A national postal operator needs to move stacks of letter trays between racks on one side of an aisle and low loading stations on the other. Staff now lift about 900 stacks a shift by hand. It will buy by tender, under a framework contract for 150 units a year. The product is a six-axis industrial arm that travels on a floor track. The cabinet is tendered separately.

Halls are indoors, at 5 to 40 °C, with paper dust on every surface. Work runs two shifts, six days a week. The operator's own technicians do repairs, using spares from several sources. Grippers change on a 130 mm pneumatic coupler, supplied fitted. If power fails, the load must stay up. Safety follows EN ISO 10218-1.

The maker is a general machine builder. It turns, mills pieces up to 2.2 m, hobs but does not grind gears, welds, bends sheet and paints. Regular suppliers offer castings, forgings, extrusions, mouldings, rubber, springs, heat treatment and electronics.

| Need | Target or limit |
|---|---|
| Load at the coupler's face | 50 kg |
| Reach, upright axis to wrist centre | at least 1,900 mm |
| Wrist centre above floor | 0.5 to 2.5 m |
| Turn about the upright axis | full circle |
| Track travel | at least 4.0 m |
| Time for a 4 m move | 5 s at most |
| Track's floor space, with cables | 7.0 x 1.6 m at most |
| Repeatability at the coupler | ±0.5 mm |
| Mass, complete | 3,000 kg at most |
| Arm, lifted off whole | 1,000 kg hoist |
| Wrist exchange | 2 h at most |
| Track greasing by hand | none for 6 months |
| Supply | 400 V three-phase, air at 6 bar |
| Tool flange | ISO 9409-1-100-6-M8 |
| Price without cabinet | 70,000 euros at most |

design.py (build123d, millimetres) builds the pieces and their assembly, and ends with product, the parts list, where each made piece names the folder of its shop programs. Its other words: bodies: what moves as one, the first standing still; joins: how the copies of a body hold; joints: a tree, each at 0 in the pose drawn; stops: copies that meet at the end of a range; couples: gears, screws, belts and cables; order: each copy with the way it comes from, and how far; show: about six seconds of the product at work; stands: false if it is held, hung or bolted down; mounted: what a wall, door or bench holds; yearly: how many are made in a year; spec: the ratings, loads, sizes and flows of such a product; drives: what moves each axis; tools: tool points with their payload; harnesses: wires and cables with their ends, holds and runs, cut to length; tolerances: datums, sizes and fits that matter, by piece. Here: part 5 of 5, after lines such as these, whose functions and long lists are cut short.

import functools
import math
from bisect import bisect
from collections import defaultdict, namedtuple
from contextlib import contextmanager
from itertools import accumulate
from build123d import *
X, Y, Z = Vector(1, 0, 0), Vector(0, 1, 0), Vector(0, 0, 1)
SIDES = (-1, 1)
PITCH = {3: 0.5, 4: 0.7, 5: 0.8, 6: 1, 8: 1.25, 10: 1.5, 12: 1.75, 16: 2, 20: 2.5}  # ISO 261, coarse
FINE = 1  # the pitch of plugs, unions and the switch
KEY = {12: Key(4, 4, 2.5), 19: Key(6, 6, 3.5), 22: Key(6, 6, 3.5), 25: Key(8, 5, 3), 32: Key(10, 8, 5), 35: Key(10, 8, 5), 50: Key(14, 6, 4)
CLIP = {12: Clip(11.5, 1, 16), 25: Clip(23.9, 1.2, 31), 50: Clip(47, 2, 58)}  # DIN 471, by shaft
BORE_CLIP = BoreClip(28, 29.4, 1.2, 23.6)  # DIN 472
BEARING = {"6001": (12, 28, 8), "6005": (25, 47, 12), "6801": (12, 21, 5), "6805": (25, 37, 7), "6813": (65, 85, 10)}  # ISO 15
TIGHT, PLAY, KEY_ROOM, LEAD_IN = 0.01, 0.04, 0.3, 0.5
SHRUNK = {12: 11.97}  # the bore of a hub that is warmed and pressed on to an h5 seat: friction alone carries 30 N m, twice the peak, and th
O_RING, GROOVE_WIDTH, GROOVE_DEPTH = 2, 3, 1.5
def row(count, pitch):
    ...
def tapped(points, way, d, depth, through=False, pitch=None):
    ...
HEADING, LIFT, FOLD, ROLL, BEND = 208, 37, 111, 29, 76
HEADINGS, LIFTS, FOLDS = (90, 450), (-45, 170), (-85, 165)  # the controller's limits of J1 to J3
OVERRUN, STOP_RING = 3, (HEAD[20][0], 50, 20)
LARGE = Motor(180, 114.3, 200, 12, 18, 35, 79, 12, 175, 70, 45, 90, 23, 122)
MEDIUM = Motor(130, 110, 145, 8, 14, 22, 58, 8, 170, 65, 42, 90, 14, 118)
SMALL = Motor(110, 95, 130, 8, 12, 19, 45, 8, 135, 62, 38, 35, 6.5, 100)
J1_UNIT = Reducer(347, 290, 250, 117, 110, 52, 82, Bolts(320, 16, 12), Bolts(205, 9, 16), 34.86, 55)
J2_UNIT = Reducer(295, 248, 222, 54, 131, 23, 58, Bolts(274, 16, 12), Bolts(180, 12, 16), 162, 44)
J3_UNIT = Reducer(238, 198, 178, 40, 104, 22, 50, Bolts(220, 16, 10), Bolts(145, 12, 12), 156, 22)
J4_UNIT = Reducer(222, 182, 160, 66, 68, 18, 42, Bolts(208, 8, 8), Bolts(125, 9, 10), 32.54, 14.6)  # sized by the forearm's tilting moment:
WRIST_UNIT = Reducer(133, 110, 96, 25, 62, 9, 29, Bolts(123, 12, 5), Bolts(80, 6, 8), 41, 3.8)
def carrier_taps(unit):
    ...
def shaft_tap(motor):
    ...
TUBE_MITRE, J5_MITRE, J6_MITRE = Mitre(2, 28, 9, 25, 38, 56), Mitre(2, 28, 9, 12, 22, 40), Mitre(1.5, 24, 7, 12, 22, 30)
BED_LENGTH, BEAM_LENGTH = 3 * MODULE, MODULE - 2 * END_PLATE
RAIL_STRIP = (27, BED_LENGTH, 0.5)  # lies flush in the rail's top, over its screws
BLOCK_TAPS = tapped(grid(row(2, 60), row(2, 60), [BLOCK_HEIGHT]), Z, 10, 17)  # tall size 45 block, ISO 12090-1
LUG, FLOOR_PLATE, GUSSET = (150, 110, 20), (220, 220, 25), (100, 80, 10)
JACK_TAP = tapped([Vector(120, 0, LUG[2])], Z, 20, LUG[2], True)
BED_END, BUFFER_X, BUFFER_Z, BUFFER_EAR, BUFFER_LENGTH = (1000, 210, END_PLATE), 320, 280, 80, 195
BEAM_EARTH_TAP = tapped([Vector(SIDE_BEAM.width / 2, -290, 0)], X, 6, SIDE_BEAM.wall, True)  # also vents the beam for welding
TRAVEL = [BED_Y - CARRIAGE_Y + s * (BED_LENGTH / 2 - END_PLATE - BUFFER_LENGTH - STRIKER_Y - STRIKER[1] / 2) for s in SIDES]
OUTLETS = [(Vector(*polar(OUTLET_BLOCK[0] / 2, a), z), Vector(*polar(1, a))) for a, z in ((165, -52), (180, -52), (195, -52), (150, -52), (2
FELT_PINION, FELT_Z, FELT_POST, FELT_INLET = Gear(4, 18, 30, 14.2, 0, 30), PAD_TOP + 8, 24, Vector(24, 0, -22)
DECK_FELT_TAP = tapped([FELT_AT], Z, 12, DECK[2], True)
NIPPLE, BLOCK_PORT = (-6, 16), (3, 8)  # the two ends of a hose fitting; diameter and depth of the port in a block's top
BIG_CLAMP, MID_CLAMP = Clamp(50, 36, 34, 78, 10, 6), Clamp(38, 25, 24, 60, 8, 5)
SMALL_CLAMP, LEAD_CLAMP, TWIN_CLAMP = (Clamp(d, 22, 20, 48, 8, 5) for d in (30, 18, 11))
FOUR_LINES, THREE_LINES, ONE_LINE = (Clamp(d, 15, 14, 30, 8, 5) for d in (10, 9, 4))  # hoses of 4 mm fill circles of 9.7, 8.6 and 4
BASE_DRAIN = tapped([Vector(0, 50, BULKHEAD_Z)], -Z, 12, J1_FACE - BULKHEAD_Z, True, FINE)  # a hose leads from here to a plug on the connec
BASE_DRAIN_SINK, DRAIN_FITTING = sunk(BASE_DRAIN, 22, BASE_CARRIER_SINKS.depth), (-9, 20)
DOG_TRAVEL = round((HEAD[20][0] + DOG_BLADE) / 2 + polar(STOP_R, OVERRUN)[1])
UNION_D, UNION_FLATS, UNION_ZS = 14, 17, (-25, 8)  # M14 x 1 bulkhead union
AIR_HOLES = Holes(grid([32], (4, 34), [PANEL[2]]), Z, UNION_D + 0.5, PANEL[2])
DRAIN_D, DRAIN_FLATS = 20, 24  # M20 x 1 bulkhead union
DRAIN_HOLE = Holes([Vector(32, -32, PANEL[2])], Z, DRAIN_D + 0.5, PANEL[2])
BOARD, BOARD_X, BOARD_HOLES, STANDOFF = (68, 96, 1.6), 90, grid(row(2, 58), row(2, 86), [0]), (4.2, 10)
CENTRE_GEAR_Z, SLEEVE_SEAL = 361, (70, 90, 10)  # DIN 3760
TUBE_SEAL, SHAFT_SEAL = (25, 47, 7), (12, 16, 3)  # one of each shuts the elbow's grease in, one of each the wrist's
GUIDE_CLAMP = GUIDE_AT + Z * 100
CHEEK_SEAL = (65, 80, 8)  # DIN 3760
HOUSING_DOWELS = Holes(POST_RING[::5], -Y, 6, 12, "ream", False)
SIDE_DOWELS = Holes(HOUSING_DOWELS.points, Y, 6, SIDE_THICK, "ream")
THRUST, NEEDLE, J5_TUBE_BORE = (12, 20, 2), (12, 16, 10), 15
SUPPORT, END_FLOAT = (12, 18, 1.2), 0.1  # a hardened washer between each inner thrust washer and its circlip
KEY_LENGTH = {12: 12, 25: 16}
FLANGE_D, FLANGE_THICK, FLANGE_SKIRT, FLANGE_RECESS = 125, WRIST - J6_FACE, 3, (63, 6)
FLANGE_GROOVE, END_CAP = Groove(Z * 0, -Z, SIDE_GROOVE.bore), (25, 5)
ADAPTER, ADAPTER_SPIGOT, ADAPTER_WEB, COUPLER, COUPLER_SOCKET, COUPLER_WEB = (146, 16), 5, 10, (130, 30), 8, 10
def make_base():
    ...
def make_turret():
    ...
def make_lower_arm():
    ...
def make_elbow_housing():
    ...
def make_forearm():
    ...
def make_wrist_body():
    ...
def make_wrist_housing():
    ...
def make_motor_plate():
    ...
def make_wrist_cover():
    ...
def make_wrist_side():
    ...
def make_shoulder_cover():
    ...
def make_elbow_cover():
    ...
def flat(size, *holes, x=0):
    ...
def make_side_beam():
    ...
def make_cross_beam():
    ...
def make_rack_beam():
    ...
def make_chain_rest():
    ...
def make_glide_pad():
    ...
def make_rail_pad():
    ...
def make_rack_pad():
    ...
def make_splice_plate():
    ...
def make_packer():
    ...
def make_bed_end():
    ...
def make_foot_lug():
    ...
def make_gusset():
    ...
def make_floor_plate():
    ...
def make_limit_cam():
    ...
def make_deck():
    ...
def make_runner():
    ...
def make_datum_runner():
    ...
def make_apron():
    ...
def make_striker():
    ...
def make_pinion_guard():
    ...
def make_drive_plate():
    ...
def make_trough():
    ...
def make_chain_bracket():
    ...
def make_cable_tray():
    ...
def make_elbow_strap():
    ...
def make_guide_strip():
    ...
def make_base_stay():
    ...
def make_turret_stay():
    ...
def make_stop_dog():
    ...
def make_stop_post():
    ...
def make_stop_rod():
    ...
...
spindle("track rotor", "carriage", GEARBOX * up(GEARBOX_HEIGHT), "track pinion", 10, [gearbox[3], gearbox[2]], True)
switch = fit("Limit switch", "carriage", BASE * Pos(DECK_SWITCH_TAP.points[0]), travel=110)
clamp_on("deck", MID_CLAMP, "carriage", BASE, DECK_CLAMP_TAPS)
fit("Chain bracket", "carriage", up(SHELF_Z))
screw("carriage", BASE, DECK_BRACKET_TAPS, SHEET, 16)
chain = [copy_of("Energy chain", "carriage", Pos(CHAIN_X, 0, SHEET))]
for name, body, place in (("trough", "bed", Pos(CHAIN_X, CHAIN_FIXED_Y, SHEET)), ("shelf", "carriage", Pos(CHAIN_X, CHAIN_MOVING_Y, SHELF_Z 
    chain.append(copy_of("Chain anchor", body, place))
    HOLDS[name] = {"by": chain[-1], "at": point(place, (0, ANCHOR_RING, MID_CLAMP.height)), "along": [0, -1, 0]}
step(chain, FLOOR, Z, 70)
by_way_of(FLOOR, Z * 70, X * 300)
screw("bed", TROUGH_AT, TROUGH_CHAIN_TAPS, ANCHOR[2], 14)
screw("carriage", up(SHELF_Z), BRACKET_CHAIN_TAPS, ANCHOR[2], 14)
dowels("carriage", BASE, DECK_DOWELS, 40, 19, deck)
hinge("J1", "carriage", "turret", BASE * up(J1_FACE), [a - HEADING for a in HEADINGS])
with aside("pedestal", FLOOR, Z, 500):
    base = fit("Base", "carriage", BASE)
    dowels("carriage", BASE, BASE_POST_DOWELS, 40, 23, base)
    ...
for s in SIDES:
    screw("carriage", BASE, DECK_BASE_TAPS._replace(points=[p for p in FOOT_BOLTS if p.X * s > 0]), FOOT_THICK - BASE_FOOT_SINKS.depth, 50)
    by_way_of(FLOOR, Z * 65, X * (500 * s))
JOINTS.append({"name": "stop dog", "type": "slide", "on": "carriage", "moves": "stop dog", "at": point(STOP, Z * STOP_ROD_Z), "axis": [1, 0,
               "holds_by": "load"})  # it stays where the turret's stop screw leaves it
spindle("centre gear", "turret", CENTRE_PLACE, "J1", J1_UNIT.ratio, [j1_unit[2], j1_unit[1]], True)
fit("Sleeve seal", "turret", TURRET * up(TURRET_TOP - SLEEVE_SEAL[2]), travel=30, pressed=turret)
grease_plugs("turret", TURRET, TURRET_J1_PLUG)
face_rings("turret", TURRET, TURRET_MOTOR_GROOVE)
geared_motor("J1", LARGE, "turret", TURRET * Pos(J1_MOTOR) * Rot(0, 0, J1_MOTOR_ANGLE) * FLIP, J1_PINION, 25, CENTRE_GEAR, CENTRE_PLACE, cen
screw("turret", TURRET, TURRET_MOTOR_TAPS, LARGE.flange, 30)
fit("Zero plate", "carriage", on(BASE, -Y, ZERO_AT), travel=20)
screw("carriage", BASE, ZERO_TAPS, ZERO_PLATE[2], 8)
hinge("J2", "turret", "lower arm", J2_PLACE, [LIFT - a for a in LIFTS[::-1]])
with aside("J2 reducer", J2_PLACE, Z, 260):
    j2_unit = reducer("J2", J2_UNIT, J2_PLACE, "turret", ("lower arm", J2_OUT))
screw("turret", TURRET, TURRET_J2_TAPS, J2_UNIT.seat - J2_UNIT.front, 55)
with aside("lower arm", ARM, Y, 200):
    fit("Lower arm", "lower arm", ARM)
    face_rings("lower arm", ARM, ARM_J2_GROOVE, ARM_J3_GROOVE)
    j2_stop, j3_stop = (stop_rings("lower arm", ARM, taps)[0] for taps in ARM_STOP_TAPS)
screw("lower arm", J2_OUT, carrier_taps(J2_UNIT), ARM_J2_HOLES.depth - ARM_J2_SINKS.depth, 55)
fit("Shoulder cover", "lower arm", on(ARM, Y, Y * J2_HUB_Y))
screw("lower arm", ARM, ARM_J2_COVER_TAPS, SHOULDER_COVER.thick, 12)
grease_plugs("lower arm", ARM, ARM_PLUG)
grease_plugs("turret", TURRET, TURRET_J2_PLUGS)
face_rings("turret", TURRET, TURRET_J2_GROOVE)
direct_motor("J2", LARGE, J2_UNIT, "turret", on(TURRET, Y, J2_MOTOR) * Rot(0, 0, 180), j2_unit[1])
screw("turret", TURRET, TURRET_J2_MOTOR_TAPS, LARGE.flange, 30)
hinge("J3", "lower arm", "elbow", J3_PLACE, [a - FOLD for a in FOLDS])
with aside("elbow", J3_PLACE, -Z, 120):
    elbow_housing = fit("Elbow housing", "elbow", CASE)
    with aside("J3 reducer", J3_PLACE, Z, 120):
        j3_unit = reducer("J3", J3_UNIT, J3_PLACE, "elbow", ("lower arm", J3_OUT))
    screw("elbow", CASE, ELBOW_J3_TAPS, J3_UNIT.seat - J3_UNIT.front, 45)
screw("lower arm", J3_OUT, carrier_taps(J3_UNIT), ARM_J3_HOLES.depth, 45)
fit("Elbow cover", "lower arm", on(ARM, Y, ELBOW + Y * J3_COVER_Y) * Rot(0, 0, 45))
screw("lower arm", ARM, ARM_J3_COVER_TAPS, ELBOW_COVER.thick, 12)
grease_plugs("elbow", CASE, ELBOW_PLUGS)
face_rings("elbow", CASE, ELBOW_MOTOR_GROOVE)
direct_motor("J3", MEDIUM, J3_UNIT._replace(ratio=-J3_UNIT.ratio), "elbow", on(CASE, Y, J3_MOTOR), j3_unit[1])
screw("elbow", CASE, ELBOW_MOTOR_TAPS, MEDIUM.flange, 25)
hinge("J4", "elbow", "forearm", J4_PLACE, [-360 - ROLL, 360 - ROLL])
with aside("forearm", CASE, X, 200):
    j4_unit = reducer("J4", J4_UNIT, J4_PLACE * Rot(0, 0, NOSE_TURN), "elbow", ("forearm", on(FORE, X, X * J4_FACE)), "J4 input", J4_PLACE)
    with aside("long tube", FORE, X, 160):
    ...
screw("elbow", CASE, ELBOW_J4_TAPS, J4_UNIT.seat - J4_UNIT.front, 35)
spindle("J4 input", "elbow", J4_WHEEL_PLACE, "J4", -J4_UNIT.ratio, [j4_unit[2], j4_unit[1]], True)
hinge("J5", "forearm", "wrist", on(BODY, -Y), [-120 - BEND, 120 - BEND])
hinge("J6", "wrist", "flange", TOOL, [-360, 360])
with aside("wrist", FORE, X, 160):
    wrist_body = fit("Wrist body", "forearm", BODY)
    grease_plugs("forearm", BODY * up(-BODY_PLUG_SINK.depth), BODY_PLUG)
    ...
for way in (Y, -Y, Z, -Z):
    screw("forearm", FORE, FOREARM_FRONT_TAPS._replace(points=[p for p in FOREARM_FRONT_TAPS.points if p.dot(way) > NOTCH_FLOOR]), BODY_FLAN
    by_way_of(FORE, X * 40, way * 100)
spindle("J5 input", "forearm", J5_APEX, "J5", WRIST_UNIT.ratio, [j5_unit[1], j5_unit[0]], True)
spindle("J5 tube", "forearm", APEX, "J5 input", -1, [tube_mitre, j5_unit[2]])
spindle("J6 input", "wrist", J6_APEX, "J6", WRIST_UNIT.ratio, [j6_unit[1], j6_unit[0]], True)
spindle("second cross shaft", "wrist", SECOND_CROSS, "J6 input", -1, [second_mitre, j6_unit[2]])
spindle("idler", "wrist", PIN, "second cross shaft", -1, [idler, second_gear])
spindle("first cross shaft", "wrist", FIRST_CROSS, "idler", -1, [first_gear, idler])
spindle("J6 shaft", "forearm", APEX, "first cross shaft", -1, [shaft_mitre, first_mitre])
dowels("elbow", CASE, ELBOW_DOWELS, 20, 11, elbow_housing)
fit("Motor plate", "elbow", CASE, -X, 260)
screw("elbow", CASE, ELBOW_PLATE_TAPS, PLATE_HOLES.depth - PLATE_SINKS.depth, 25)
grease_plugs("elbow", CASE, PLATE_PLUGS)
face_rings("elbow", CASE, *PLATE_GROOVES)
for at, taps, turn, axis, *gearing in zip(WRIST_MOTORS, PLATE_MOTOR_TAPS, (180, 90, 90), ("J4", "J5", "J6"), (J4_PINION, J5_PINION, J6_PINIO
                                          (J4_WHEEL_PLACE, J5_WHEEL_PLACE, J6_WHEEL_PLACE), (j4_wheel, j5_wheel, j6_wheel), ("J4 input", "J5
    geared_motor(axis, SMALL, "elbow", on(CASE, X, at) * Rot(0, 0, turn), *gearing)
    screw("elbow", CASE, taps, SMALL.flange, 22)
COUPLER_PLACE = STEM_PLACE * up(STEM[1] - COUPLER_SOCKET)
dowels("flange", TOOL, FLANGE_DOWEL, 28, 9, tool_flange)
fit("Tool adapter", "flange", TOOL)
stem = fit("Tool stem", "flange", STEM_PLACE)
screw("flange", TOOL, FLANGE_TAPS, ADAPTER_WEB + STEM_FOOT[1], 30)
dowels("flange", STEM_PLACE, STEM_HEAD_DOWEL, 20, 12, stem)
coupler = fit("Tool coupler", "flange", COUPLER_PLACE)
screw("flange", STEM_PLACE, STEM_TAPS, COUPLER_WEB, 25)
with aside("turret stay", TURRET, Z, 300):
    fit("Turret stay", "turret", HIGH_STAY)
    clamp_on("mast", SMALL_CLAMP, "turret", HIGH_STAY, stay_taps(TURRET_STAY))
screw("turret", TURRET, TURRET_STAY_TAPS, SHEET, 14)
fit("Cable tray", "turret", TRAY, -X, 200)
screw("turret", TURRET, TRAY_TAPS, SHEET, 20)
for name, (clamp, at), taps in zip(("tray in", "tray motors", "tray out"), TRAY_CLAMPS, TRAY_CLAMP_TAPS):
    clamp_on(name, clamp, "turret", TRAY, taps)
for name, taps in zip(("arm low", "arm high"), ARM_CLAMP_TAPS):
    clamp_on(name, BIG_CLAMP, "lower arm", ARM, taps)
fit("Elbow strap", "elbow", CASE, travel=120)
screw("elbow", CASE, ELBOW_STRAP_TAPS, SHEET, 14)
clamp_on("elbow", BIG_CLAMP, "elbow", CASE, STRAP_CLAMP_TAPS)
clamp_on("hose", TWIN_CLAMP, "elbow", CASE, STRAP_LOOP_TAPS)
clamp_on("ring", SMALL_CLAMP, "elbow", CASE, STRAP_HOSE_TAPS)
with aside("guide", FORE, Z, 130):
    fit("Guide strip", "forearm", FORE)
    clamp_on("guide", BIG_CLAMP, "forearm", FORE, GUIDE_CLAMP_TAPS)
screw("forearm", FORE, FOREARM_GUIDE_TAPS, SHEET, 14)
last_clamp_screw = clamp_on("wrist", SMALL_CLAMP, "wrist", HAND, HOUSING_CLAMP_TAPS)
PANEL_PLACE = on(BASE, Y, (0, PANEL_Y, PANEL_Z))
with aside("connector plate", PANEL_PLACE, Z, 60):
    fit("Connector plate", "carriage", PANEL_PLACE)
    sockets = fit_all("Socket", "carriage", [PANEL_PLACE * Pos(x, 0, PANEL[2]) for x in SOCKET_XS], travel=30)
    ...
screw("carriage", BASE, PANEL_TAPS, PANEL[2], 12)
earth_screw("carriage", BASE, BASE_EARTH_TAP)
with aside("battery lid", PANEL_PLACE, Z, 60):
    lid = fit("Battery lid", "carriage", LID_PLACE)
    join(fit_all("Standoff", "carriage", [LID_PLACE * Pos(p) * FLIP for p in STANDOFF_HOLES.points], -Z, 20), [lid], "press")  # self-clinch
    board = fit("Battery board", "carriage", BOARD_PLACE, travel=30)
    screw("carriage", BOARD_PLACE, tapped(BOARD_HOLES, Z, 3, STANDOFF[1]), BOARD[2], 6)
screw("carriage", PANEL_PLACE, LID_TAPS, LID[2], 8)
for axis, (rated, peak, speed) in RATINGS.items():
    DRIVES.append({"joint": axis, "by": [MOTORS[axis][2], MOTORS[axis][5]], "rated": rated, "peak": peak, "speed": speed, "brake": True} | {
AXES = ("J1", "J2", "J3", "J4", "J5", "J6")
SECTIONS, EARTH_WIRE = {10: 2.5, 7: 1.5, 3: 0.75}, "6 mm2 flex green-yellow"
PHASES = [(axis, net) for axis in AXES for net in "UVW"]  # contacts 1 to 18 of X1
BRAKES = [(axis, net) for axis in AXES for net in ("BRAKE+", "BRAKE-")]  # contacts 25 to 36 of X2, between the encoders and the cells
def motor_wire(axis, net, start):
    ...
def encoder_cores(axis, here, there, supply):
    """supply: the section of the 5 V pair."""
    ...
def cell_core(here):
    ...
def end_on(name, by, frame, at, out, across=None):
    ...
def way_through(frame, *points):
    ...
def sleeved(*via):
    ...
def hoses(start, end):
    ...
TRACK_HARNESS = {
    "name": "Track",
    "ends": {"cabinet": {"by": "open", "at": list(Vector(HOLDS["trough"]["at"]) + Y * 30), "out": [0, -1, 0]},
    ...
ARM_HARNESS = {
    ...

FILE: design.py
    "runs": [*[{"via": [end, length, "tails"], "cover": "ties"} for end, length in (("X1", 225), ("X2", 195), ("bar", 210))],
             ["air 1", 215, "tails"], ["air 2", 215, "tails"], {"via": ["cells", 280, "X2"], "cover": "sleeve"},
             {"via": ["tails", 430, *way_through(BASE, (150, 70, 60), (150, 10, 20), (70, 0, 5)), "base"], "cover": "ties"},
             # Single cores, thin cables and hoses lie loose and greased in a spiral guard on J1's axis. They are clamped untwisted at the middle of its range, and take 330 degrees a metre.
             {"via": ["base", 556, "mast"], "cover": "spiral"},
             {"via": ["mast", 560, *way_through(TURRET, (-50, -12, 690), (-110, 0, 630), (-160, 35, 470)), "tray in"], "cover": "sleeve"},
             {"via": ["tray in", 400, *way_through(TURRET, (-480, -40, 375)), "tray motors"], "cover": "sleeve"},
             sleeved("tray motors", 485, "J1 power"), ["tray motors", 500, "J1 encoder"],
             sleeved("tray motors", 545, *way_through(TURRET, (-150, -280, 440)), "J2 power"), ["tray motors", 585, *way_through(TURRET, (-150, -310, 440)), "J2 encoder"],
             {"via": ["tray in", 520, *way_through(TURRET, (-474, 176, 376), (-350, 290, 376)), "tray out",
                      770, *way_through(TURRET, (0, 340, 378), (170, 360, 370), (320, 356, 530)), "arm low", 426, "arm high",
                      790, *way_through(ARM, (780, 345, 5), (835, 340, -90), (860, 320, -220), (950, 260, -300)), "elbow", 55, "mouth"], "cover": "conduit 37"},
             sleeved("mouth", 262, *way_through(CASE, (210, 100, 200)), "top"),
             sleeved("top", 190, "J5 power"), ["top", 260, "J5 encoder"], sleeved("top", 175, "J6 power"), ["top", 265, "J6 encoder"],
             sleeved("mouth", 395, *way_through(CASE, (228, 90, 145), (210, -100, 135)), "side"),
             sleeved("side", 310, "J4 power"), ["side", 370, "J4 encoder"],
             sleeved("side", 355, *way_through(CASE, (215, -130, -170)), "J3 power"), ["side", 340, *way_through(CASE, (180, -175, -180)), "J3 encoder"],
             ["side", 115, "hose"], {"via": ["hose", 300, *way_through(CASE, (90, -165, 10), (100, -135, 105), (160, -96, 126)), "ring"], "cover": "bonded"},
             # One corrugated conduit from the elbow to the wrist: it slides through the guide on the forearm, and its bow beyond feeds J4 and J5.
             {"via": ["ring", 1660, *[point(FORE, GUIDE_CLAMP + (x, -BIG_CLAMP.height, 0)) for x in row(3, 50)], *way_through(BODY, (-260, -10, 100), (-200, -260, 40), (-90, -570, 20), (-40, -330, 130), (-30, -125, 205)), "wrist"], "cover": "conduit 22"},
             *[["wrist", 580, *way_through(HAND, (205, -135, -55), (265, -190, -20), (280, -110, 45)), f"tool {k}"] for k in (1, 2)]],
    "wires": [*[motor_wire(*phase, f"X1.{k}") for k, phase in enumerate(PHASES, 1)], *[motor_wire(*lead, f"X2.{k}") for k, lead in enumerate(BRAKES, 25)],
              *[motor_wire(axis, "PE", f"bar.{k}") for k, axis in enumerate(AXES, 1)], ["PE", "X1.PE", "bar.7", "2.5 mm2 green-yellow"],
              *[["VBAT", f"cells.{2 * k + 1}", f"X2.{37 + k}", "AWG24 red", 0.001] for k in range(len(AXES))],
              *[[f"GND>{axis}_0V", f"cells.{2 * k + 2}", f"X2.{4 * k + 2}", "AWG24 black", 0.001] for k, axis in enumerate(AXES)]],
    "cables": [*[{"kind": "6x0.25 screened robot cable, twisted pairs", "from": "X2", "to": f"{axis} encoder", "cores": encoder_cores(axis, 4 * k, 0, 0.34) + cell_core(37 + k)} for k, axis in enumerate(AXES)],
               *hoses("air {}", "tool {}")],
}
BED_EARTH = {
    "name": "Bed earth",
    "ends": {"cabinet": {"by": "open", "at": point(EARTHED_BEAM, BEAM_EARTH_TAP.points[0] + (4, 0, -120)), "out": [0, 0, 1]}, "earth": end_on(side_beams[1][1], "ring M6", EARTHED_BEAM, BEAM_EARTH_TAP.points[0], -Z, X)},
    "runs": [["cabinet", 115, "earth"]],
    "wires": [["PE", "cabinet.1", "earth.1", EARTH_WIRE]],
}


def grease_lines(name, outlets, runs, holds=()):
    """outlets: the lubricator's outlet for each point that is fed."""
    inlets = {f"block {k}": (fitting, "fitting", place, Z * NIPPLE[1], Z) for k, (fitting, place) in enumerate(zip(inlet_fittings, INLETS), 1)} | {"felt": (felt_axle, "fitting", PLACES["Felt axle"][0], FELT_INLET, X)}
    return {"name": name, "after": lubricator, "holds": {hold: HOLDS[hold] for hold in holds}, "runs": runs,
            "ends": {fed: end_on(*inlets[fed]) for fed in outlets} | {f"outlet {k}": end_on(lubricator, "fitting", LUBRICATOR_PLACE, *OUTLETS[k - 1]) for k in outlets.values()},
            "cables": [{"kind": "black PU hose 4x2.5", "d": 4, "from": f"outlet {k}", "to": fed} for fed, k in outlets.items()]}


GREASE_LINES = [grease_lines("Grease left", {"block 5": 1, "block 3": 2, "block 1": 3, "felt": 4},
                             [*[[f"outlet {k}", 155, "lines right"] for k in (1, 2, 3, 4)], ["lines right", 320, "felt"], ["lines right", 255, "lines left"],
                              ["lines left", 380, "line 1", 280, "block 1"], ["lines left", 225, "block 3"], ["lines left", 390, "line 5", 275, [-272, 790, 330], "block 5"]], ("lines right", "lines left", "line 1", "line 5")),
                grease_lines("Grease block 2", {"block 2": 5}, [["outlet 5", 357, "line 2", 280, "block 2"]], ["line 2"]),
                grease_lines("Grease block 4", {"block 4": 6}, [["outlet 6", 85, "block 4"]]),
                grease_lines("Grease block 6", {"block 6": 7}, [["outlet 7", 243, "line 6", 280, [268, 790, 330], "block 6"]], ["line 6"])]
J1_DRAIN = {
    "name": "J1 drain",
    "after": last_clamp_screw,
    "ends": {"reducer": end_on(drain_fitting, "fitting", DRAIN, Z * DRAIN_FITTING[1], Z), "plate": end_on(drain_union, "fitting", PANEL_PLACE, DRAIN_HOLE.points[0] + Z * UNION_ZS[0], -Z)},
    "runs": [["reducer", 430, *way_through(BASE, (50, 20, 130), (150, 70, 140), (50, 160, 140)), "plate"]],
    "cables": [{"kind": "clear PU hose 10x8", "d": 10, "from": "reducer", "to": "plate"}],
}
HARNESSES = [ARM_HARNESS, TRACK_HARNESS, BED_EARTH, J1_DRAIN, *GREASE_LINES]


# ================================================================ pieces
YELLOW, BLACK, GREY = "#eba31e paint", "#1d1d20 paint", "#55555a paint"
STEEL, TEMPERED, DUCTILE, CAST_ALLOY, ALLOY = "mild steel S235", "alloy steel 42CrMo4", "ductile iron", "aluminium A356", "aluminium 6061-T6"
MADE = [
    (STEEL, BLACK, ["Side beam", "Cross beam", "Rack beam", "Bed end", "Foot lug", "Gusset", "Floor plate", "Deck", "Runner", "Apron", "Striker", "Drive plate", "Limit cam", "Trough", "Chain bracket", "Cable tray", "Connector plate"]),
    (STEEL, "steel", ["Rail pad", "Rack pad"]),
    ("structural steel S355", GREY, ["Elbow strap", "Guide strip"]),
    (STEEL, YELLOW, ["Shoulder cover", "Elbow cover"]),
    ("stainless steel 304", "stainless steel", ["Zero plate"]),
    ("cast iron", BLACK, ["Base"]),
    (DUCTILE, YELLOW, ["Turret", "Lower arm", "Elbow housing"]),
    (CAST_ALLOY, YELLOW, ["Forearm", "Wrist body", "Wrist housing"]),
    (ALLOY, YELLOW, ["Motor plate", "Wrist cover", "Wrist side"]),
    ("aluminium 7075-T6", "aluminium", ["Tool stem"]),
    (ALLOY, "aluminium", ["Quill"]),
    (TEMPERED, "steel", ["Track pinion", "J1 pinion", "Centre gear", "J4 pinion", "J4 wheel", "J5 pinion", "J5 wheel", "J6 pinion", "J6 wheel", "Cross gear", "Idler"]),
    (TEMPERED, "steel", ["J5 tube", "Cross shaft", "Idler pin"]),
    ("steel C45", "steel", ["J6 shaft", "Cartridge", "Cable sleeve"]),
    ("steel C45", "blackened steel", ["Tool flange", "Tool adapter"]),
    ("FR4", "green", ["Battery board"]),
    (STEEL, BLACK, ["Battery lid", "Pinion guard", "Chain rest"]),
    ("acetal (POM)", "black plastic", ["Glide pad"]),
    (STEEL, BLACK, ["Splice plate", "Packer", "Datum runner", "Base stay", "Turret stay"]),
    (TEMPERED, "blackened steel", ["Stop dog"]),
    ("stainless steel 304", "stainless steel", ["Quill shim", "Cartridge shim"]),
    (TEMPERED, "steel", ["J5 stub", "J5 sleeve", "J6 sleeve"]),
    ("steel C45", "steel", ["J6 stub"]),
    (ALLOY, "aluminium", ["Bearing holder"]),
    (STEEL, "steel", ["Bearing retainer"]),
    ("structural steel S355", "blackened steel", ["Stop post"]),
    (TEMPERED, "blackened steel", ["Stop rod"]),
    ("aluminium 6063-T6", "aluminium", ["Crush tube"]),
]
PIECES = {name: {"folder": name.lower().replace(" ", "_"), "material": material, "finish": finish} for material, finish, names in MADE for name in names}


def threads(*groups):
    return [{"male": False, "d": h.d, "pitch": h.pitch, "from": list(p), "to": list(p - h.way * h.depth)} for h in groups for p in h.points]


def stud(d, start, end, pitch=FINE):
    return [{"male": True, "d": d, "pitch": pitch, "from": [0, 0, start], "to": [0, 0, end]}]


PIECES["Foot lug"]["threads"] = threads(JACK_TAP)


def buy(name, bought, finish="steel", grams=None, material="steel", tapped_or_threaded=None):
    PIECES[name] = {"bought": bought, "finish": finish, "material": material} | ({"grams": round(grams)} if grams else {}) | ({"threads": tapped_or_threaded} if tapped_or_threaded else {})


for motor, rating in ((LARGE, "4.4 kW 28 N m, 3000 rpm at most, 43 N m"), (MEDIUM, "3 kW 15 N m, 3500 rpm at most, 20 N m"), (SMALL, "1.2 kW 4 N m, 3500 rpm at most, 8 N m")):
    title = f"AC servo motor {motor.square} mm, 400 V {rating} brake for 24 V, shaft seal and 17-bit absolute encoder"
    for part, share in (("stator", 0.55), ("brake", 0.18), ("encoder", 0.03)):
        buy(f"{MOTOR_NAMES[motor]} {part}", title, BLACK, 1000 * motor.kg * share)
    buy(f"{MOTOR_NAMES[motor]} bearing", title)
    buy(f"{MOTOR_NAMES[motor]} rotor", title, grams=240 * motor.kg, tapped_or_threaded=threads(shaft_tap(motor)))
for name, unit, size in (("J1", J1_UNIT, "200C hollow, 1960"), ("J2", J2_UNIT, "380N, 3720"), ("J3", J3_UNIT, "160N, 1600"), ("J4", J4_UNIT, "50C hollow, 490"), ("Wrist", WRIST_UNIT, "25N, 245")):
    title = f"cycloidal reducer size {size} N m, {unit.ratio}:1, with main bearings and output seal" + ", and a through input gear with ground journals" * (unit is WRIST_UNIT)
    buy(f"{name} reducer case", title, YELLOW if unit is J4_UNIT else "blackened steel", 350 * unit.kg)
    buy(f"{name} reducer carrier", title, grams=590 * unit.kg, tapped_or_threaded=unit is not J4_UNIT and threads(carrier_taps(unit)))
    buy(f"{name} reducer input", title, tapped_or_threaded=unit is J1_UNIT and threads(J1_INPUT_TAPS))
    PIECES[f"{name} O-ring"] = {"bought": f"ORING {unit.pilot - 3}x{O_RING}", "material": "rubber NBR"}
GEARBOX_TITLE, GUIDE_TITLE = "planetary gearbox size 115, 10:1, 260 N m", "linear guide block size 45, tall, with end seals, and a top grease port with its O-ring"
buy("Gearbox case", GEARBOX_TITLE, grams=5500)
buy("Gearbox adapter", GEARBOX_TITLE, BLACK, 1500, "aluminium", threads(GEARBOX_MOTOR_TAPS))
buy("Gearbox output", GEARBOX_TITLE, grams=3000, tapped_or_threaded=threads(GEARBOX_SHAFT_TAP))
buy("Gearbox input", GEARBOX_TITLE, grams=500)
buy("Rail", f"linear guide rail size 45 x {BED_LENGTH}, hardened and ground, grooved for a cover strip", grams=61000)
buy("Rail strip", "self-adhesive rail cover strip {} x {} x {}".format(*RAIL_STRIP), "stainless steel", material="stainless steel 304")
buy("Guide block", GUIDE_TITLE, grams=3300, tapped_or_threaded=threads(BLOCK_TAPS))
buy("Ball return", GUIDE_TITLE, "#a82a22 plastic", 240, "acetal (POM)")
buy("Rack", "gear rack module 4, 40 x 40, hardened and ground, matched set of 5 x 1005, drilled to order", grams=54000)
buy("Buffer", "hydraulic buffer 45 x 50 stroke, 700 J, M20 stud", grams=1400, tapped_or_threaded=stud(20, 0, -BED_END[2], PITCH[20]))
for name, grams in (("Energy chain", 9000), ("Chain anchor", 200)):
    buy(name, "energy chain 150 x 38, radius 125, 40 links, with two end brackets and strain reliefs", "black plastic", grams, "PA6-GF30")
buy("Limit switch", "inductive safety switch M18, 24 V, two outputs, M12 plug", "nickel", 130, "brass", stud(18, 0, SWITCH_ZS[0]))
for clamp, name in CLAMP_NAMES.items():
    buy(name, f"hinged cable clamp {clamp.bore} mm", "black plastic", material="PA6")
buy("Socket", "heavy-duty bulkhead socket size 10B, 500 V, two levers, crimp insert with leading earth contact", GREY, 160, "aluminium")
buy("Air union", "push-in bulkhead union for 6 mm hose, M14 x 1", "nickel", material="brass", tapped_or_threaded=stud(UNION_D, 0, UNION_ZS[0] + 3))
buy("Union nut", "lock nut M14 x 1", "nickel", material="brass", tapped_or_threaded=threads(tapped([Z * UNION_NUT], Z, UNION_D, UNION_NUT, True, FINE)))
buy("Drain union", "push-in bulkhead union for 10 mm hose, M20 x 1, with blanking plug", "nickel", material="brass", tapped_or_threaded=stud(DRAIN_D, 0, UNION_ZS[0] + 3))
buy("Drain nut", "lock nut M20 x 1", "nickel", material="brass", tapped_or_threaded=threads(tapped([Z * UNION_NUT], Z, DRAIN_D, UNION_NUT, True, FINE)))
buy("Drain fitting", "push-in fitting for 10 mm hose, M12 x 1, with captive seal", "nickel", material="brass", tapped_or_threaded=stud(BASE_DRAIN.d, 0, DRAIN_FITTING[0]))
buy("Grease fitting", "push-in fitting for 4 mm hose, M6, with captive seal", "nickel", material="brass", tapped_or_threaded=stud(6, 0, NIPPLE[0]))
buy("Earth bar", "earth bar, 7 screw terminals for 4 mm2", "brass", material="brass")
buy("Lubricator", "multi-point lubricator for fluid grease, 400 cm3, 7 metered outlets, with its own battery and timer", "black plastic", 1500, "PA6-GF30")
FELT_TITLE = "lubricating pinion module 4, 18 teeth, on a hollow axle with M12 stud and hose fitting"
buy("Felt axle", FELT_TITLE, "zinc steel", tapped_or_threaded=stud(DECK_FELT_TAP.d, 0, 20, DECK_FELT_TAP.pitch))
buy("Felt pinion", FELT_TITLE, "grey felt", material="felt")
buy("Floor anchor", "bonded anchor bolt M16 x 190 with nut and washer", "blackened steel", tapped_or_threaded=stud(16, 0, -FLOOR_PLATE[2], PITCH[16]))
buy("Trough anchor", "countersunk concrete screw 8 x 60", "zinc steel")
buy("Heavy washer", "hardened heavy washer DIN 6340 {} x {} x {}".format(*HEAVY_WASHER), "blackened steel")
buy("Stop ring", "polyurethane buffer ring {} x {} x {}, 92 Shore A".format(*STOP_RING), "#d9962a plastic", material="TPU")
buy("Tool coupler", "pneumatic quick-change coupler 130 mm, 6 bar, self-locking: stays locked mechanically without air", "#8e1c26 paint", 1400, "aluminium")
for name, gear in (("Mitre gear 28 bore 25", TUBE_MITRE), ("Mitre gear 28 bore 12", J5_MITRE), ("Mitre gear 24", J6_MITRE)):
    slides = gear.bore not in SHRUNK
    buy(name, f"stock mitre gear module {gear.module}, {gear.teeth} teeth, hardened and lapped, bore finished to {hub_bore(gear)} with keyway" + " and tapped hub" * slides, tapped_or_threaded=slides and threads(mitre_tap(gear)))
for name, sizes in BEARING.items():  # all run open, in the gears' grease, and have the clearance C3, most of which the tight seats take up
    for part in ("inner ring", "outer ring"):
        buy(f"Bearing {name} {part}", f"BEARING {name}" if sizes[0] <= 25 else f"deep-groove ball bearing {name}, 65 x 85 x 10")
buy("Needle bearing", "needle bearing HK1210")
buy("Thrust washer", "thrust washer {} x {} x {}".format(*THRUST), "bronze", material="phosphor bronze")
buy("Support washer", "hardened and ground support washer DIN 988 S {} x {} x {}".format(*SUPPORT), material="spring steel")
buy("Shaft seal", "sealing ring for needle bearings G {} x {} x {}".format(*SHAFT_SEAL), "black rubber", material="rubber NBR")
buy("End cap", "rubber-coated sealing cap {} x {}".format(*END_CAP), "black rubber", material="rubber NBR")
PIECES |= {name: {"bought": f"ORING {name.split()[1]}x{O_RING}", "material": "rubber NBR"} for name in PLACES if name.startswith("O-ring")}

for name, sizes in (("Sleeve seal", SLEEVE_SEAL), ("Cheek seal", CHEEK_SEAL), ("Tube seal", TUBE_SEAL)):
    buy(name, "radial shaft lip seal DIN 3760 A {} x {} x {}".format(*sizes), "black rubber", material="rubber NBR")
for d in CLIP:
    buy(f"Circlip {d}", f"circlip DIN 471 {d} x {CLIP[d].thick}", "blackened steel", material="spring steel")
    PIECES[f"Circlip {d}"]["flexible"] = True
buy("Bore circlip", f"circlip DIN 472 {BORE_CLIP.bore} x {BORE_CLIP.thick}", "blackened steel", material="spring steel")
PIECES["Bore circlip"]["flexible"] = True
for d, length in KEY_LENGTH.items():
    buy(f"Key {KEY[d].width}x{KEY[d].height}", f"parallel key DIN 6885 A {KEY[d].width} x {KEY[d].height} x {length}")  # the low form on the tube
for d in END_WASHERS:
    buy(f"End washer M{d}", f"large washer ISO 7094 for M{d}")
buy("Earth lock washer", "serrated lock washer DIN 6798 A 6.4", "zinc steel", material="spring steel")
buy("Spacer sleeve", "steel spacer sleeve {} x {} x {}".format(*SPACER), "zinc steel")
buy("Grease plug", "screw plug DIN 908 M8 x 1 with captive NBR seal", "zinc steel", tapped_or_threaded=stud(8, 0, -8))
PIECES |= {f"Screw M{d}x{length}": {"bought": f"ISO4762 M{d}x{length}", "finish": "blackened steel"} for d, length in sorted(SCREWS)}  # grade 12.9
PIECES |= {name: {"bought": name.replace("Dowel", "ISO2338")} for name in PLACES if name.startswith("Dowel")}
PIECES |= {"Jack screw": {"bought": f"ISO4017 M20x{JACK_LENGTH}", "finish": "blackened steel"}, "Jack nut": {"bought": "ISO4032 M20", "finish": "blackened steel"},
           "Nut M16": {"bought": "ISO4032 M16"}, "Washer M12": {"bought": "ISO7089 M12"}, "Washer M6": {"bought": "ISO7089 M6"},
           "Set screw": {"bought": "ISO4026 M{}x{}".format(*SET_SCREW)}, "Standoff": {"bought": f"STANDOFF M3x{STANDOFF[1]}"}}


def copies(name, piece):
    return [place * piece for place in PLACES[name]]


if __name__ == "__main__":
    assembly = Compound(children=[
        *copies("Side beam", make_side_beam()),  # Side beam
        *copies("Cross beam", make_cross_beam()),  # Cross beam
        *copies("Rack beam", make_rack_beam()),  # Rack beam
        *copies("Bed end", make_bed_end()),  # Bed end
        *copies("Foot lug", make_foot_lug()),  # Foot lug
        *copies("Gusset", make_gusset()),  # Gusset
        *copies("Floor plate", make_floor_plate()),  # Floor plate
        *copies("Deck", make_deck()),  # Deck
        *copies("Runner", make_runner()),  # Runner
        *copies("Apron", make_apron()),  # Apron
        *copies("Striker", make_striker()),  # Striker
        *copies("Drive plate", make_drive_plate()),  # Drive plate
        *copies("Limit cam", make_limit_cam()),  # Limit cam
        *copies("Trough", make_trough()),  # Trough
        *copies("Chain bracket", make_chain_bracket()),  # Chain bracket
        *copies("Cable tray", make_cable_tray()),  # Cable tray
        *copies("Connector plate", make_connector_plate()),  # Connector plate
        *copies("Rail pad", make_rail_pad()),  # Rail pad
        *copies("Rack pad", make_rack_pad()),  # Rack pad
        *copies("Elbow strap", make_elbow_strap()),  # Elbow strap
        *copies("Guide strip", make_guide_strip()),  # Guide strip
        *copies("Shoulder cover", make_shoulder_cover()),  # Shoulder cover
        *copies("Elbow cover", make_elbow_cover()),  # Elbow cover
        *copies("Zero plate", make_zero_plate()),  # Zero plate
        *copies("Base", make_base()),  # Base
        *copies("Turret", make_turret()),  # Turret
        *copies("Lower arm", make_lower_arm()),  # Lower arm
        *copies("Elbow housing", make_elbow_housing()),  # Elbow housing
        *copies("Forearm", make_forearm()),  # Forearm
        *copies("Wrist body", make_wrist_body()),  # Wrist body
        *copies("Wrist housing", make_wrist_housing()),  # Wrist housing
        *copies("Motor plate", make_motor_plate()),  # Motor plate
        *copies("Wrist cover", make_wrist_cover()),  # Wrist cover
        *copies("Wrist side", make_wrist_side()),  # Wrist side
        *copies("Tool stem", make_tool_stem()),  # Tool stem
        *copies("Quill", make_quill()),  # Quill
        *copies("Track pinion", make_track_pinion()),  # Track pinion
        *copies("J1 pinion", make_j1_pinion()),  # J1 pinion
        *copies("Centre gear", make_centre_gear()),  # Centre gear
        *copies("J4 pinion", make_j4_pinion()),  # J4 pinion
        *copies("J4 wheel", make_j4_wheel()),  # J4 wheel
        *copies("J5 pinion", make_j5_pinion()),  # J5 pinion
        *copies("J5 wheel", make_j5_wheel()),  # J5 wheel
        *copies("J6 pinion", make_j6_pinion()),  # J6 pinion
        *copies("J6 wheel", make_j6_wheel()),  # J6 wheel
        *copies("Cross gear", make_cross_gear()),  # Cross gear
        *copies("Idler", make_idler()),  # Idler
        *copies("J5 tube", make_j5_tube()),  # J5 tube
        *copies("Cross shaft", make_cross_shaft()),  # Cross shaft
        *copies("Idler pin", make_idler_pin()),  # Idler pin
        *copies("J6 shaft", make_j6_shaft()),  # J6 shaft
        *copies("Cartridge", make_cartridge()),  # Cartridge
        *copies("Cable sleeve", make_cable_sleeve()),  # Cable sleeve
        *copies("Tool flange", make_tool_flange()),  # Tool flange
        *copies("Tool adapter", make_tool_adapter()),  # Tool adapter
        *copies("Battery board", make_battery_board()),  # Battery board
        *copies("Battery lid", make_battery_lid()),  # Battery lid
        *copies("Pinion guard", make_pinion_guard()),  # Pinion guard
        *copies("Chain rest", make_chain_rest()),  # Chain rest
        *copies("Glide pad", make_glide_pad()),  # Glide pad
        *copies("Splice plate", make_splice_plate()),  # Splice plate
        *copies("Packer", make_packer()),  # Packer
        *copies("Datum runner", make_datum_runner()),  # Datum runner
        *copies("Base stay", make_base_stay()),  # Base stay
        *copies("Turret stay", make_turret_stay()),  # Turret stay
        *copies("Stop dog", make_stop_dog()),  # Stop dog
        *copies("Quill shim", make_quill_shim()),  # Quill shim
        *copies("Cartridge shim", make_cartridge_shim()),  # Cartridge shim
        *copies("J5 stub", make_j5_stub()),  # J5 stub
        *copies("J5 sleeve", make_j5_sleeve()),  # J5 sleeve
        *copies("J6 sleeve", make_j6_sleeve()),  # J6 sleeve
        *copies("J6 stub", make_j6_stub()),  # J6 stub
        *copies("Bearing holder", make_bearing_holder()),  # Bearing holder
        *copies("Bearing retainer", make_bearing_retainer()),  # Bearing retainer
        *copies("Stop post", make_stop_post()),  # Stop post
        *copies("Stop rod", make_stop_rod()),  # Stop rod
        *copies("Crush tube", make_crush_tube()),  # Crush tube
        *copies("Large motor stator", make_stator(LARGE)),  # Large motor stator
        *copies("Large motor brake", make_brake(LARGE)),  # Large motor brake
        *copies("Large motor encoder", make_encoder(LARGE)),  # Large motor encoder
        *copies("Large motor bearing", make_bearing(LARGE)),  # Large motor bearing
        *copies("Large motor rotor", make_rotor(LARGE)),  # Large motor rotor
        *copies("Medium motor stator", make_stator(MEDIUM)),  # Medium motor stator
        *copies("Medium motor brake", make_brake(MEDIUM)),  # Medium motor brake
        *copies("Medium motor encoder", make_encoder(MEDIUM)),  # Medium motor encoder
        *copies("Medium motor bearing", make_bearing(MEDIUM)),  # Medium motor bearing
        *copies("Medium motor rotor", make_rotor(MEDIUM)),  # Medium motor rotor
        *copies("Small motor stator", make_stator(SMALL)),  # Small motor stator
        *copies("Small motor brake", make_brake(SMALL)),  # Small motor brake
        *copies("Small motor encoder", make_encoder(SMALL)),  # Small motor encoder
        *copies("Small motor bearing", make_bearing(SMALL)),  # Small motor bearing
        *copies("Small motor rotor", make_rotor(SMALL)),  # Small motor rotor
        *copies("J1 reducer case", make_case(J1_UNIT)),  # J1 reducer case
        *copies("J1 reducer carrier", make_carrier(J1_UNIT)),  # J1 reducer carrier
        *copies("J1 reducer input", make_j1_input()),  # J1 reducer input
        *copies("J1 O-ring", make_o_ring(J1_UNIT)),  # J1 O-ring
        *copies("J2 reducer case", make_case(J2_UNIT)),  # J2 reducer case
        *copies("J2 reducer carrier", make_carrier(J2_UNIT)),  # J2 reducer carrier
        *copies("J2 reducer input", make_input_gear(J2_UNIT, LARGE)),  # J2 reducer input
        *copies("J2 O-ring", make_o_ring(J2_UNIT)),  # J2 O-ring
        *copies("J3 reducer case", make_case(J3_UNIT)),  # J3 reducer case
        *copies("J3 reducer carrier", make_carrier(J3_UNIT)),  # J3 reducer carrier
        *copies("J3 reducer input", make_input_gear(J3_UNIT, MEDIUM)),  # J3 reducer input
        *copies("J3 O-ring", make_o_ring(J3_UNIT)),  # J3 O-ring
        *copies("J4 reducer case", make_case(J4_UNIT)),  # J4 reducer case
        *copies("J4 reducer carrier", make_carrier(J4_UNIT)),  # J4 reducer carrier
        *copies("J4 reducer input", make_j4_input()),  # J4 reducer input
        *copies("J4 O-ring", make_o_ring(J4_UNIT)),  # J4 O-ring
        *copies("Wrist reducer case", make_case(WRIST_UNIT)),  # Wrist reducer case
        *copies("Wrist reducer carrier", make_carrier(WRIST_UNIT)),  # Wrist reducer carrier
        *copies("Wrist reducer input", make_wrist_input()),  # Wrist reducer input
        *copies("Wrist O-ring", make_o_ring(WRIST_UNIT)),  # Wrist O-ring
        *copies("Gearbox case", make_gearbox_case()),  # Gearbox case
        *copies("Gearbox adapter", make_gearbox_adapter()),  # Gearbox adapter
        *copies("Gearbox output", make_gearbox_output()),  # Gearbox output
        *copies("Gearbox input", make_gearbox_input()),  # Gearbox input
        *copies("Rail", make_rail()),  # Rail
        *copies("Rail strip", flat(RAIL_STRIP)),  # Rail strip
        *copies("Guide block", make_guide_block()),  # Guide block
        *copies("Ball return", make_ball_return()),  # Ball return
        *copies("Rack", make_rack()),  # Rack
        *copies("Buffer", make_buffer()),  # Buffer
        *copies("Energy chain", make_chain()),  # Energy chain
        *copies("Chain anchor", make_chain_anchor()),  # Chain anchor
        *copies("Limit switch", make_switch()),  # Limit switch
        *copies("Conduit clamp", make_clamp(BIG_CLAMP)),  # Conduit clamp
        *copies("Bundle clamp", make_clamp(MID_CLAMP)),  # Bundle clamp
        *copies("Hose clamp", make_clamp(SMALL_CLAMP)),  # Hose clamp
        *copies("Lead clamp", make_clamp(LEAD_CLAMP)),  # Lead clamp
        *copies("Air clamp", make_clamp(TWIN_CLAMP)),  # Air clamp
        *copies("Pipe clamp", make_clamp(FOUR_LINES)),  # Pipe clamp
        *copies("Small pipe clamp", make_clamp(THREE_LINES)),  # Small pipe clamp
        *copies("Pipe clip", make_clamp(ONE_LINE)),  # Pipe clip
        *copies("Socket", make_socket()),  # Socket
        *copies("Air union", make_union(UNION_D, UNION_FLATS, 6)),  # Air union
        *copies("Union nut", make_nut(UNION_D, UNION_FLATS, UNION_NUT)),  # Union nut
        *copies("Drain union", make_drain_union()),  # Drain union
        *copies("Drain nut", make_nut(DRAIN_D, DRAIN_FLATS, UNION_NUT)),  # Drain nut
        *copies("Drain fitting", make_drain_fitting()),  # Drain fitting
        *copies("Grease fitting", make_grease_fitting()),  # Grease fitting
        *copies("Earth bar", make_earth_bar()),  # Earth bar
        *copies("Lubricator", make_lubricator()),  # Lubricator
        *copies("Felt axle", make_felt_axle()),  # Felt axle
        *copies("Felt pinion", spur(FELT_PINION)),  # Felt pinion
        *copies("Floor anchor", make_floor_anchor()),  # Floor anchor
        *copies("Trough anchor", make_trough_anchor()),  # Trough anchor
        *copies("Heavy washer", make_ring(*HEAVY_WASHER)),  # Heavy washer
        *copies("Stop ring", make_ring(STOP_RING[0] - 0.6, *STOP_RING[1:])),  # Stop ring
        *copies("Tool coupler", make_coupler()),  # Tool coupler
        *copies("Mitre gear 28 bore 25", make_mitre(TUBE_MITRE)),  # Mitre gear 28 bore 25
        *copies("Mitre gear 28 bore 12", make_mitre(J5_MITRE)),  # Mitre gear 28 bore 12
        *copies("Mitre gear 24", make_mitre(J6_MITRE)),  # Mitre gear 24
        *copies("Bearing 6001 inner ring", make_inner_ring("6001")),  # Bearing 6001 inner ring
        *copies("Bearing 6001 outer ring", make_outer_ring("6001")),  # Bearing 6001 outer ring
        *copies("Bearing 6005 inner ring", make_inner_ring("6005")),  # Bearing 6005 inner ring
        *copies("Bearing 6005 outer ring", make_outer_ring("6005")),  # Bearing 6005 outer ring
        *copies("Bearing 6801 inner ring", make_inner_ring("6801")),  # Bearing 6801 inner ring
        *copies("Bearing 6801 outer ring", make_outer_ring("6801")),  # Bearing 6801 outer ring
        *copies("Bearing 6805 inner ring", make_inner_ring("6805")),  # Bearing 6805 inner ring
        *copies("Bearing 6805 outer ring", make_outer_ring("6805")),  # Bearing 6805 outer ring
        *copies("Bearing 6813 inner ring", make_inner_ring("6813")),  # Bearing 6813 inner ring
        *copies("Bearing 6813 outer ring", make_outer_ring("6813")),  # Bearing 6813 outer ring
        *copies("Needle bearing", make_ring(NEEDLE[0] + 2 * TIGHT, *NEEDLE[1:])),  # Needle bearing
        *copies("Thrust washer", make_ring(THRUST[0] + 0.2, *THRUST[1:])),  # Thrust washer
        *copies("Support washer", make_ring(SUPPORT[0] + 0.1, *SUPPORT[1:])),  # Support washer
        *copies("Shaft seal", make_ring(SHAFT_SEAL[0] - 0.4, SHAFT_SEAL[1] + 0.2, SHAFT_SEAL[2])),  # Shaft seal
        *copies("End cap", make_end_cap()),  # End cap
        *copies("O-ring 150", make_face_ring(150)),  # O-ring 150
        *copies("O-ring 122", make_face_ring(122)),  # O-ring 122
        *copies("O-ring 100", make_face_ring(100)),  # O-ring 100
        *copies("O-ring 118", make_face_ring(118)),  # O-ring 118
        *copies("O-ring 50", make_face_ring(50)),  # O-ring 50
        *copies("Sleeve seal", make_lip_seal(*SLEEVE_SEAL)),  # Sleeve seal
        *copies("Cheek seal", make_lip_seal(*CHEEK_SEAL)),  # Cheek seal
        *copies("Tube seal", make_lip_seal(*TUBE_SEAL)),  # Tube seal
        *copies("Circlip 12", make_circlip(12)),  # Circlip 12
        *copies("Circlip 25", make_circlip(25)),  # Circlip 25
        *copies("Circlip 50", make_circlip(50)),  # Circlip 50
        *copies("Bore circlip", make_bore_circlip()),  # Bore circlip
        *copies("Key 4x4", make_key(12)),  # Key 4x4
        *copies("Key 8x5", make_key(25)),  # Key 8x5
        *copies("End washer M8", make_ring(*END_WASHERS[8])),  # End washer M8
        *copies("End washer M12", make_ring(*END_WASHERS[12])),  # End washer M12
        *copies("Earth lock washer", make_ring(*LOCK_WASHER)),  # Earth lock washer
        *copies("Spacer sleeve", make_ring(*SPACER)),  # Spacer sleeve
        *copies("Grease plug", make_grease_plug()),  # Grease plug
        *copies("Screw M3x6", make_screw(3, 6)),  # Screw M3x6
        *copies("Screw M4x8", make_screw(4, 8)),  # Screw M4x8
        *copies("Screw M4x10", make_screw(4, 10)),  # Screw M4x10
        *copies("Screw M4x12", make_screw(4, 12)),  # Screw M4x12
        *copies("Screw M5x12", make_screw(5, 12)),  # Screw M5x12
        *copies("Screw M5x14", make_screw(5, 14)),  # Screw M5x14
        *copies("Screw M5x16", make_screw(5, 16)),  # Screw M5x16
        *copies("Screw M5x25", make_screw(5, 25)),  # Screw M5x25
        *copies("Screw M5x30", make_screw(5, 30)),  # Screw M5x30
        *copies("Screw M6x8", make_screw(6, 8)),  # Screw M6x8
        *copies("Screw M6x14", make_screw(6, 14)),  # Screw M6x14
        *copies("Screw M6x16", make_screw(6, 16)),  # Screw M6x16
        *copies("Screw M6x20", make_screw(6, 20)),  # Screw M6x20
        *copies("Screw M6x25", make_screw(6, 25)),  # Screw M6x25
        *copies("Screw M6x30", make_screw(6, 30)),  # Screw M6x30
        *copies("Screw M8x16", make_screw(8, 16)),  # Screw M8x16
        *copies("Screw M8x20", make_screw(8, 20)),  # Screw M8x20
        *copies("Screw M8x22", make_screw(8, 22)),  # Screw M8x22
        *copies("Screw M8x25", make_screw(8, 25)),  # Screw M8x25

        *copies("Screw M8x30", make_screw(8, 30)),  # Screw M8x30
        *copies("Screw M8x35", make_screw(8, 35)),  # Screw M8x35
        *copies("Screw M8x45", make_screw(8, 45)),  # Screw M8x45
        *copies("Screw M8x60", make_screw(8, 60)),  # Screw M8x60
        *copies("Screw M8x65", make_screw(8, 65)),  # Screw M8x65
        *copies("Screw M10x20", make_screw(10, 20)),  # Screw M10x20
        *copies("Screw M10x25", make_screw(10, 25)),  # Screw M10x25
        *copies("Screw M10x40", make_screw(10, 40)),  # Screw M10x40
        *copies("Screw M10x45", make_screw(10, 45)),  # Screw M10x45
        *copies("Screw M10x60", make_screw(10, 60)),  # Screw M10x60
        *copies("Screw M10x90", make_screw(10, 90)),  # Screw M10x90
        *copies("Screw M12x25", make_screw(12, 25)),  # Screw M12x25
        *copies("Screw M12x30", make_screw(12, 30)),  # Screw M12x30
        *copies("Screw M12x35", make_screw(12, 35)),  # Screw M12x35
        *copies("Screw M12x45", make_screw(12, 45)),  # Screw M12x45
        *copies("Screw M12x50", make_screw(12, 50)),  # Screw M12x50
        *copies("Screw M12x55", make_screw(12, 55)),  # Screw M12x55
        *copies("Screw M12x70", make_screw(12, 70)),  # Screw M12x70
        *copies("Screw M16x50", make_screw(16, 50)),  # Screw M16x50
        *copies("Screw M16x55", make_screw(16, 55)),  # Screw M16x55
        *copies("Screw M16x60", make_screw(16, 60)),  # Screw M16x60
        *copies("Screw M16x90", make_screw(16, 90)),  # Screw M16x90
        *copies("Screw M20x25", make_screw(20, 25)),  # Screw M20x25
        *copies("Screw M20x30", make_screw(20, 30)),  # Screw M20x30
        *copies("Screw M20x50", make_screw(20, 50)),  # Screw M20x50
        *copies("Screw M20x75", make_screw(20, 75)),  # Screw M20x75
        *copies("Dowel 6x20", make_dowel(6, 20)),  # Dowel 6x20
        *copies("Dowel 8x28", make_dowel(8, 28)),  # Dowel 8x28
        *copies("Dowel 8x50", make_dowel(8, 50)),  # Dowel 8x50
        *copies("Dowel 16x40", make_dowel(16, 40)),  # Dowel 16x40
        *copies("Jack screw", make_jack_screw()),  # Jack screw
        *copies("Jack nut", make_nut(20, 30, 18)),  # Jack nut
        *copies("Nut M16", make_nut(16, 24, 14.8)),  # Nut M16
        *copies("Washer M12", make_ring(*SLOT_WASHER)),  # Washer M12
        *copies("Washer M6", make_ring(*PAD_WASHER)),  # Washer M6
        *copies("Set screw", make_set_screw()),  # Set screw
        *copies("Standoff", make_ring(3, *STANDOFF)),  # Standoff
    ])

DOWEL_ZONE = 0.02  # position tolerance where two round dowels go in at once
CLOSE_FITS = {
    "Wrist housing": [p + Y * HOUSING_DOWELS.depth / 2 for p in HOUSING_DOWELS.points],
    "Wrist side": [p - Y * SIDE_DOWELS.depth / 2 for p in SIDE_DOWELS.points],
}

product = {
    "name": "Six-axis 50 kg arm on a floor track",
    "yearly": 150,
    "pieces": PIECES,
    "bodies": dict(BODIES),
    "joins": JOINS,
    "joints": JOINTS,
    "couples": COUPLES,
    "drives": DRIVES,
    "stops": [{"joint": "track", "at": TRAVEL[0], "between": [strikers[0], buffers[0][1]]}, {"joint": "track", "at": TRAVEL[1], "between": [strikers[2], buffers[1][0]]},
              *[{"joint": "stop dog", "at": s * DOG_TRAVEL, "between": [dog, tube]} for s, tube in zip(SIDES, crush_tubes)],
              *[{"joint": "J2", "at": LIFT - lift - s * OVERRUN, "between": [j2_stop, turret]} for s, lift in zip(SIDES, LIFTS)],
              *[{"joint": "J3", "at": fold + s * OVERRUN - FOLD, "between": [j3_stop, elbow_housing]} for s, fold in zip(SIDES, FOLDS)]],
    "tools": [{"on": tool_flange, "at": point(TOOL, Z * FLANGE_THICK), "payload_kg": 50}],
    "harnesses": HARNESSES,
    "tolerances": {name: {"features": [{"at": list(p), "position": DOWEL_ZONE} for p in points]} for name, points in CLOSE_FITS.items()},
    "order": STEPS[0],
    "stands": False,
    "mounted": [*floor_plates, *floor_anchors, trough, *trough_anchors],  # anchored to the floor
    "show": [
        {"move": {"J2": -22, "J3": -8, "J4": 7, "J5": -25}, "seconds": 1},
        {"move": {"track": -1500, "J1": 152, "J2": -45, "J3": -5, "J4": -29, "J5": -52, "J6": 90}, "seconds": 1.8},
        {"move": {"J2": -22, "J3": -32, "J5": -56, "J6": 0}, "seconds": 0.9},
        {"move": {"J2": -45, "J3": -5, "J5": -52}, "seconds": 0.7},
        {"move": {"track": 900, "J1": -28, "J2": -20, "J3": 0, "J5": -22}, "seconds": 2.2},
        {"move": {"track": 0, "J1": 0, "J2": 0, "J4": 0, "J5": 0}, "seconds": 1.2},
    ],
    "spec": {"grams": 2600000,
             "volts": 400, "mates": [[tool_flange, "PCD 100"]], "loads": [{"on": coupler, "newtons": 490, "way": [0, 0, -1], "at": point(COUPLER_PLACE, Z * COUPLER[1])}],
             "flows": [{"of": "air", "bar": 6, "bore": 3, "in": point(PANEL_PLACE, union), "out": point(COUPLER_PLACE, port - Z * 3)} for union, port in zip(AIR_HOLES.points, COUPLER_PORTS)]},
}
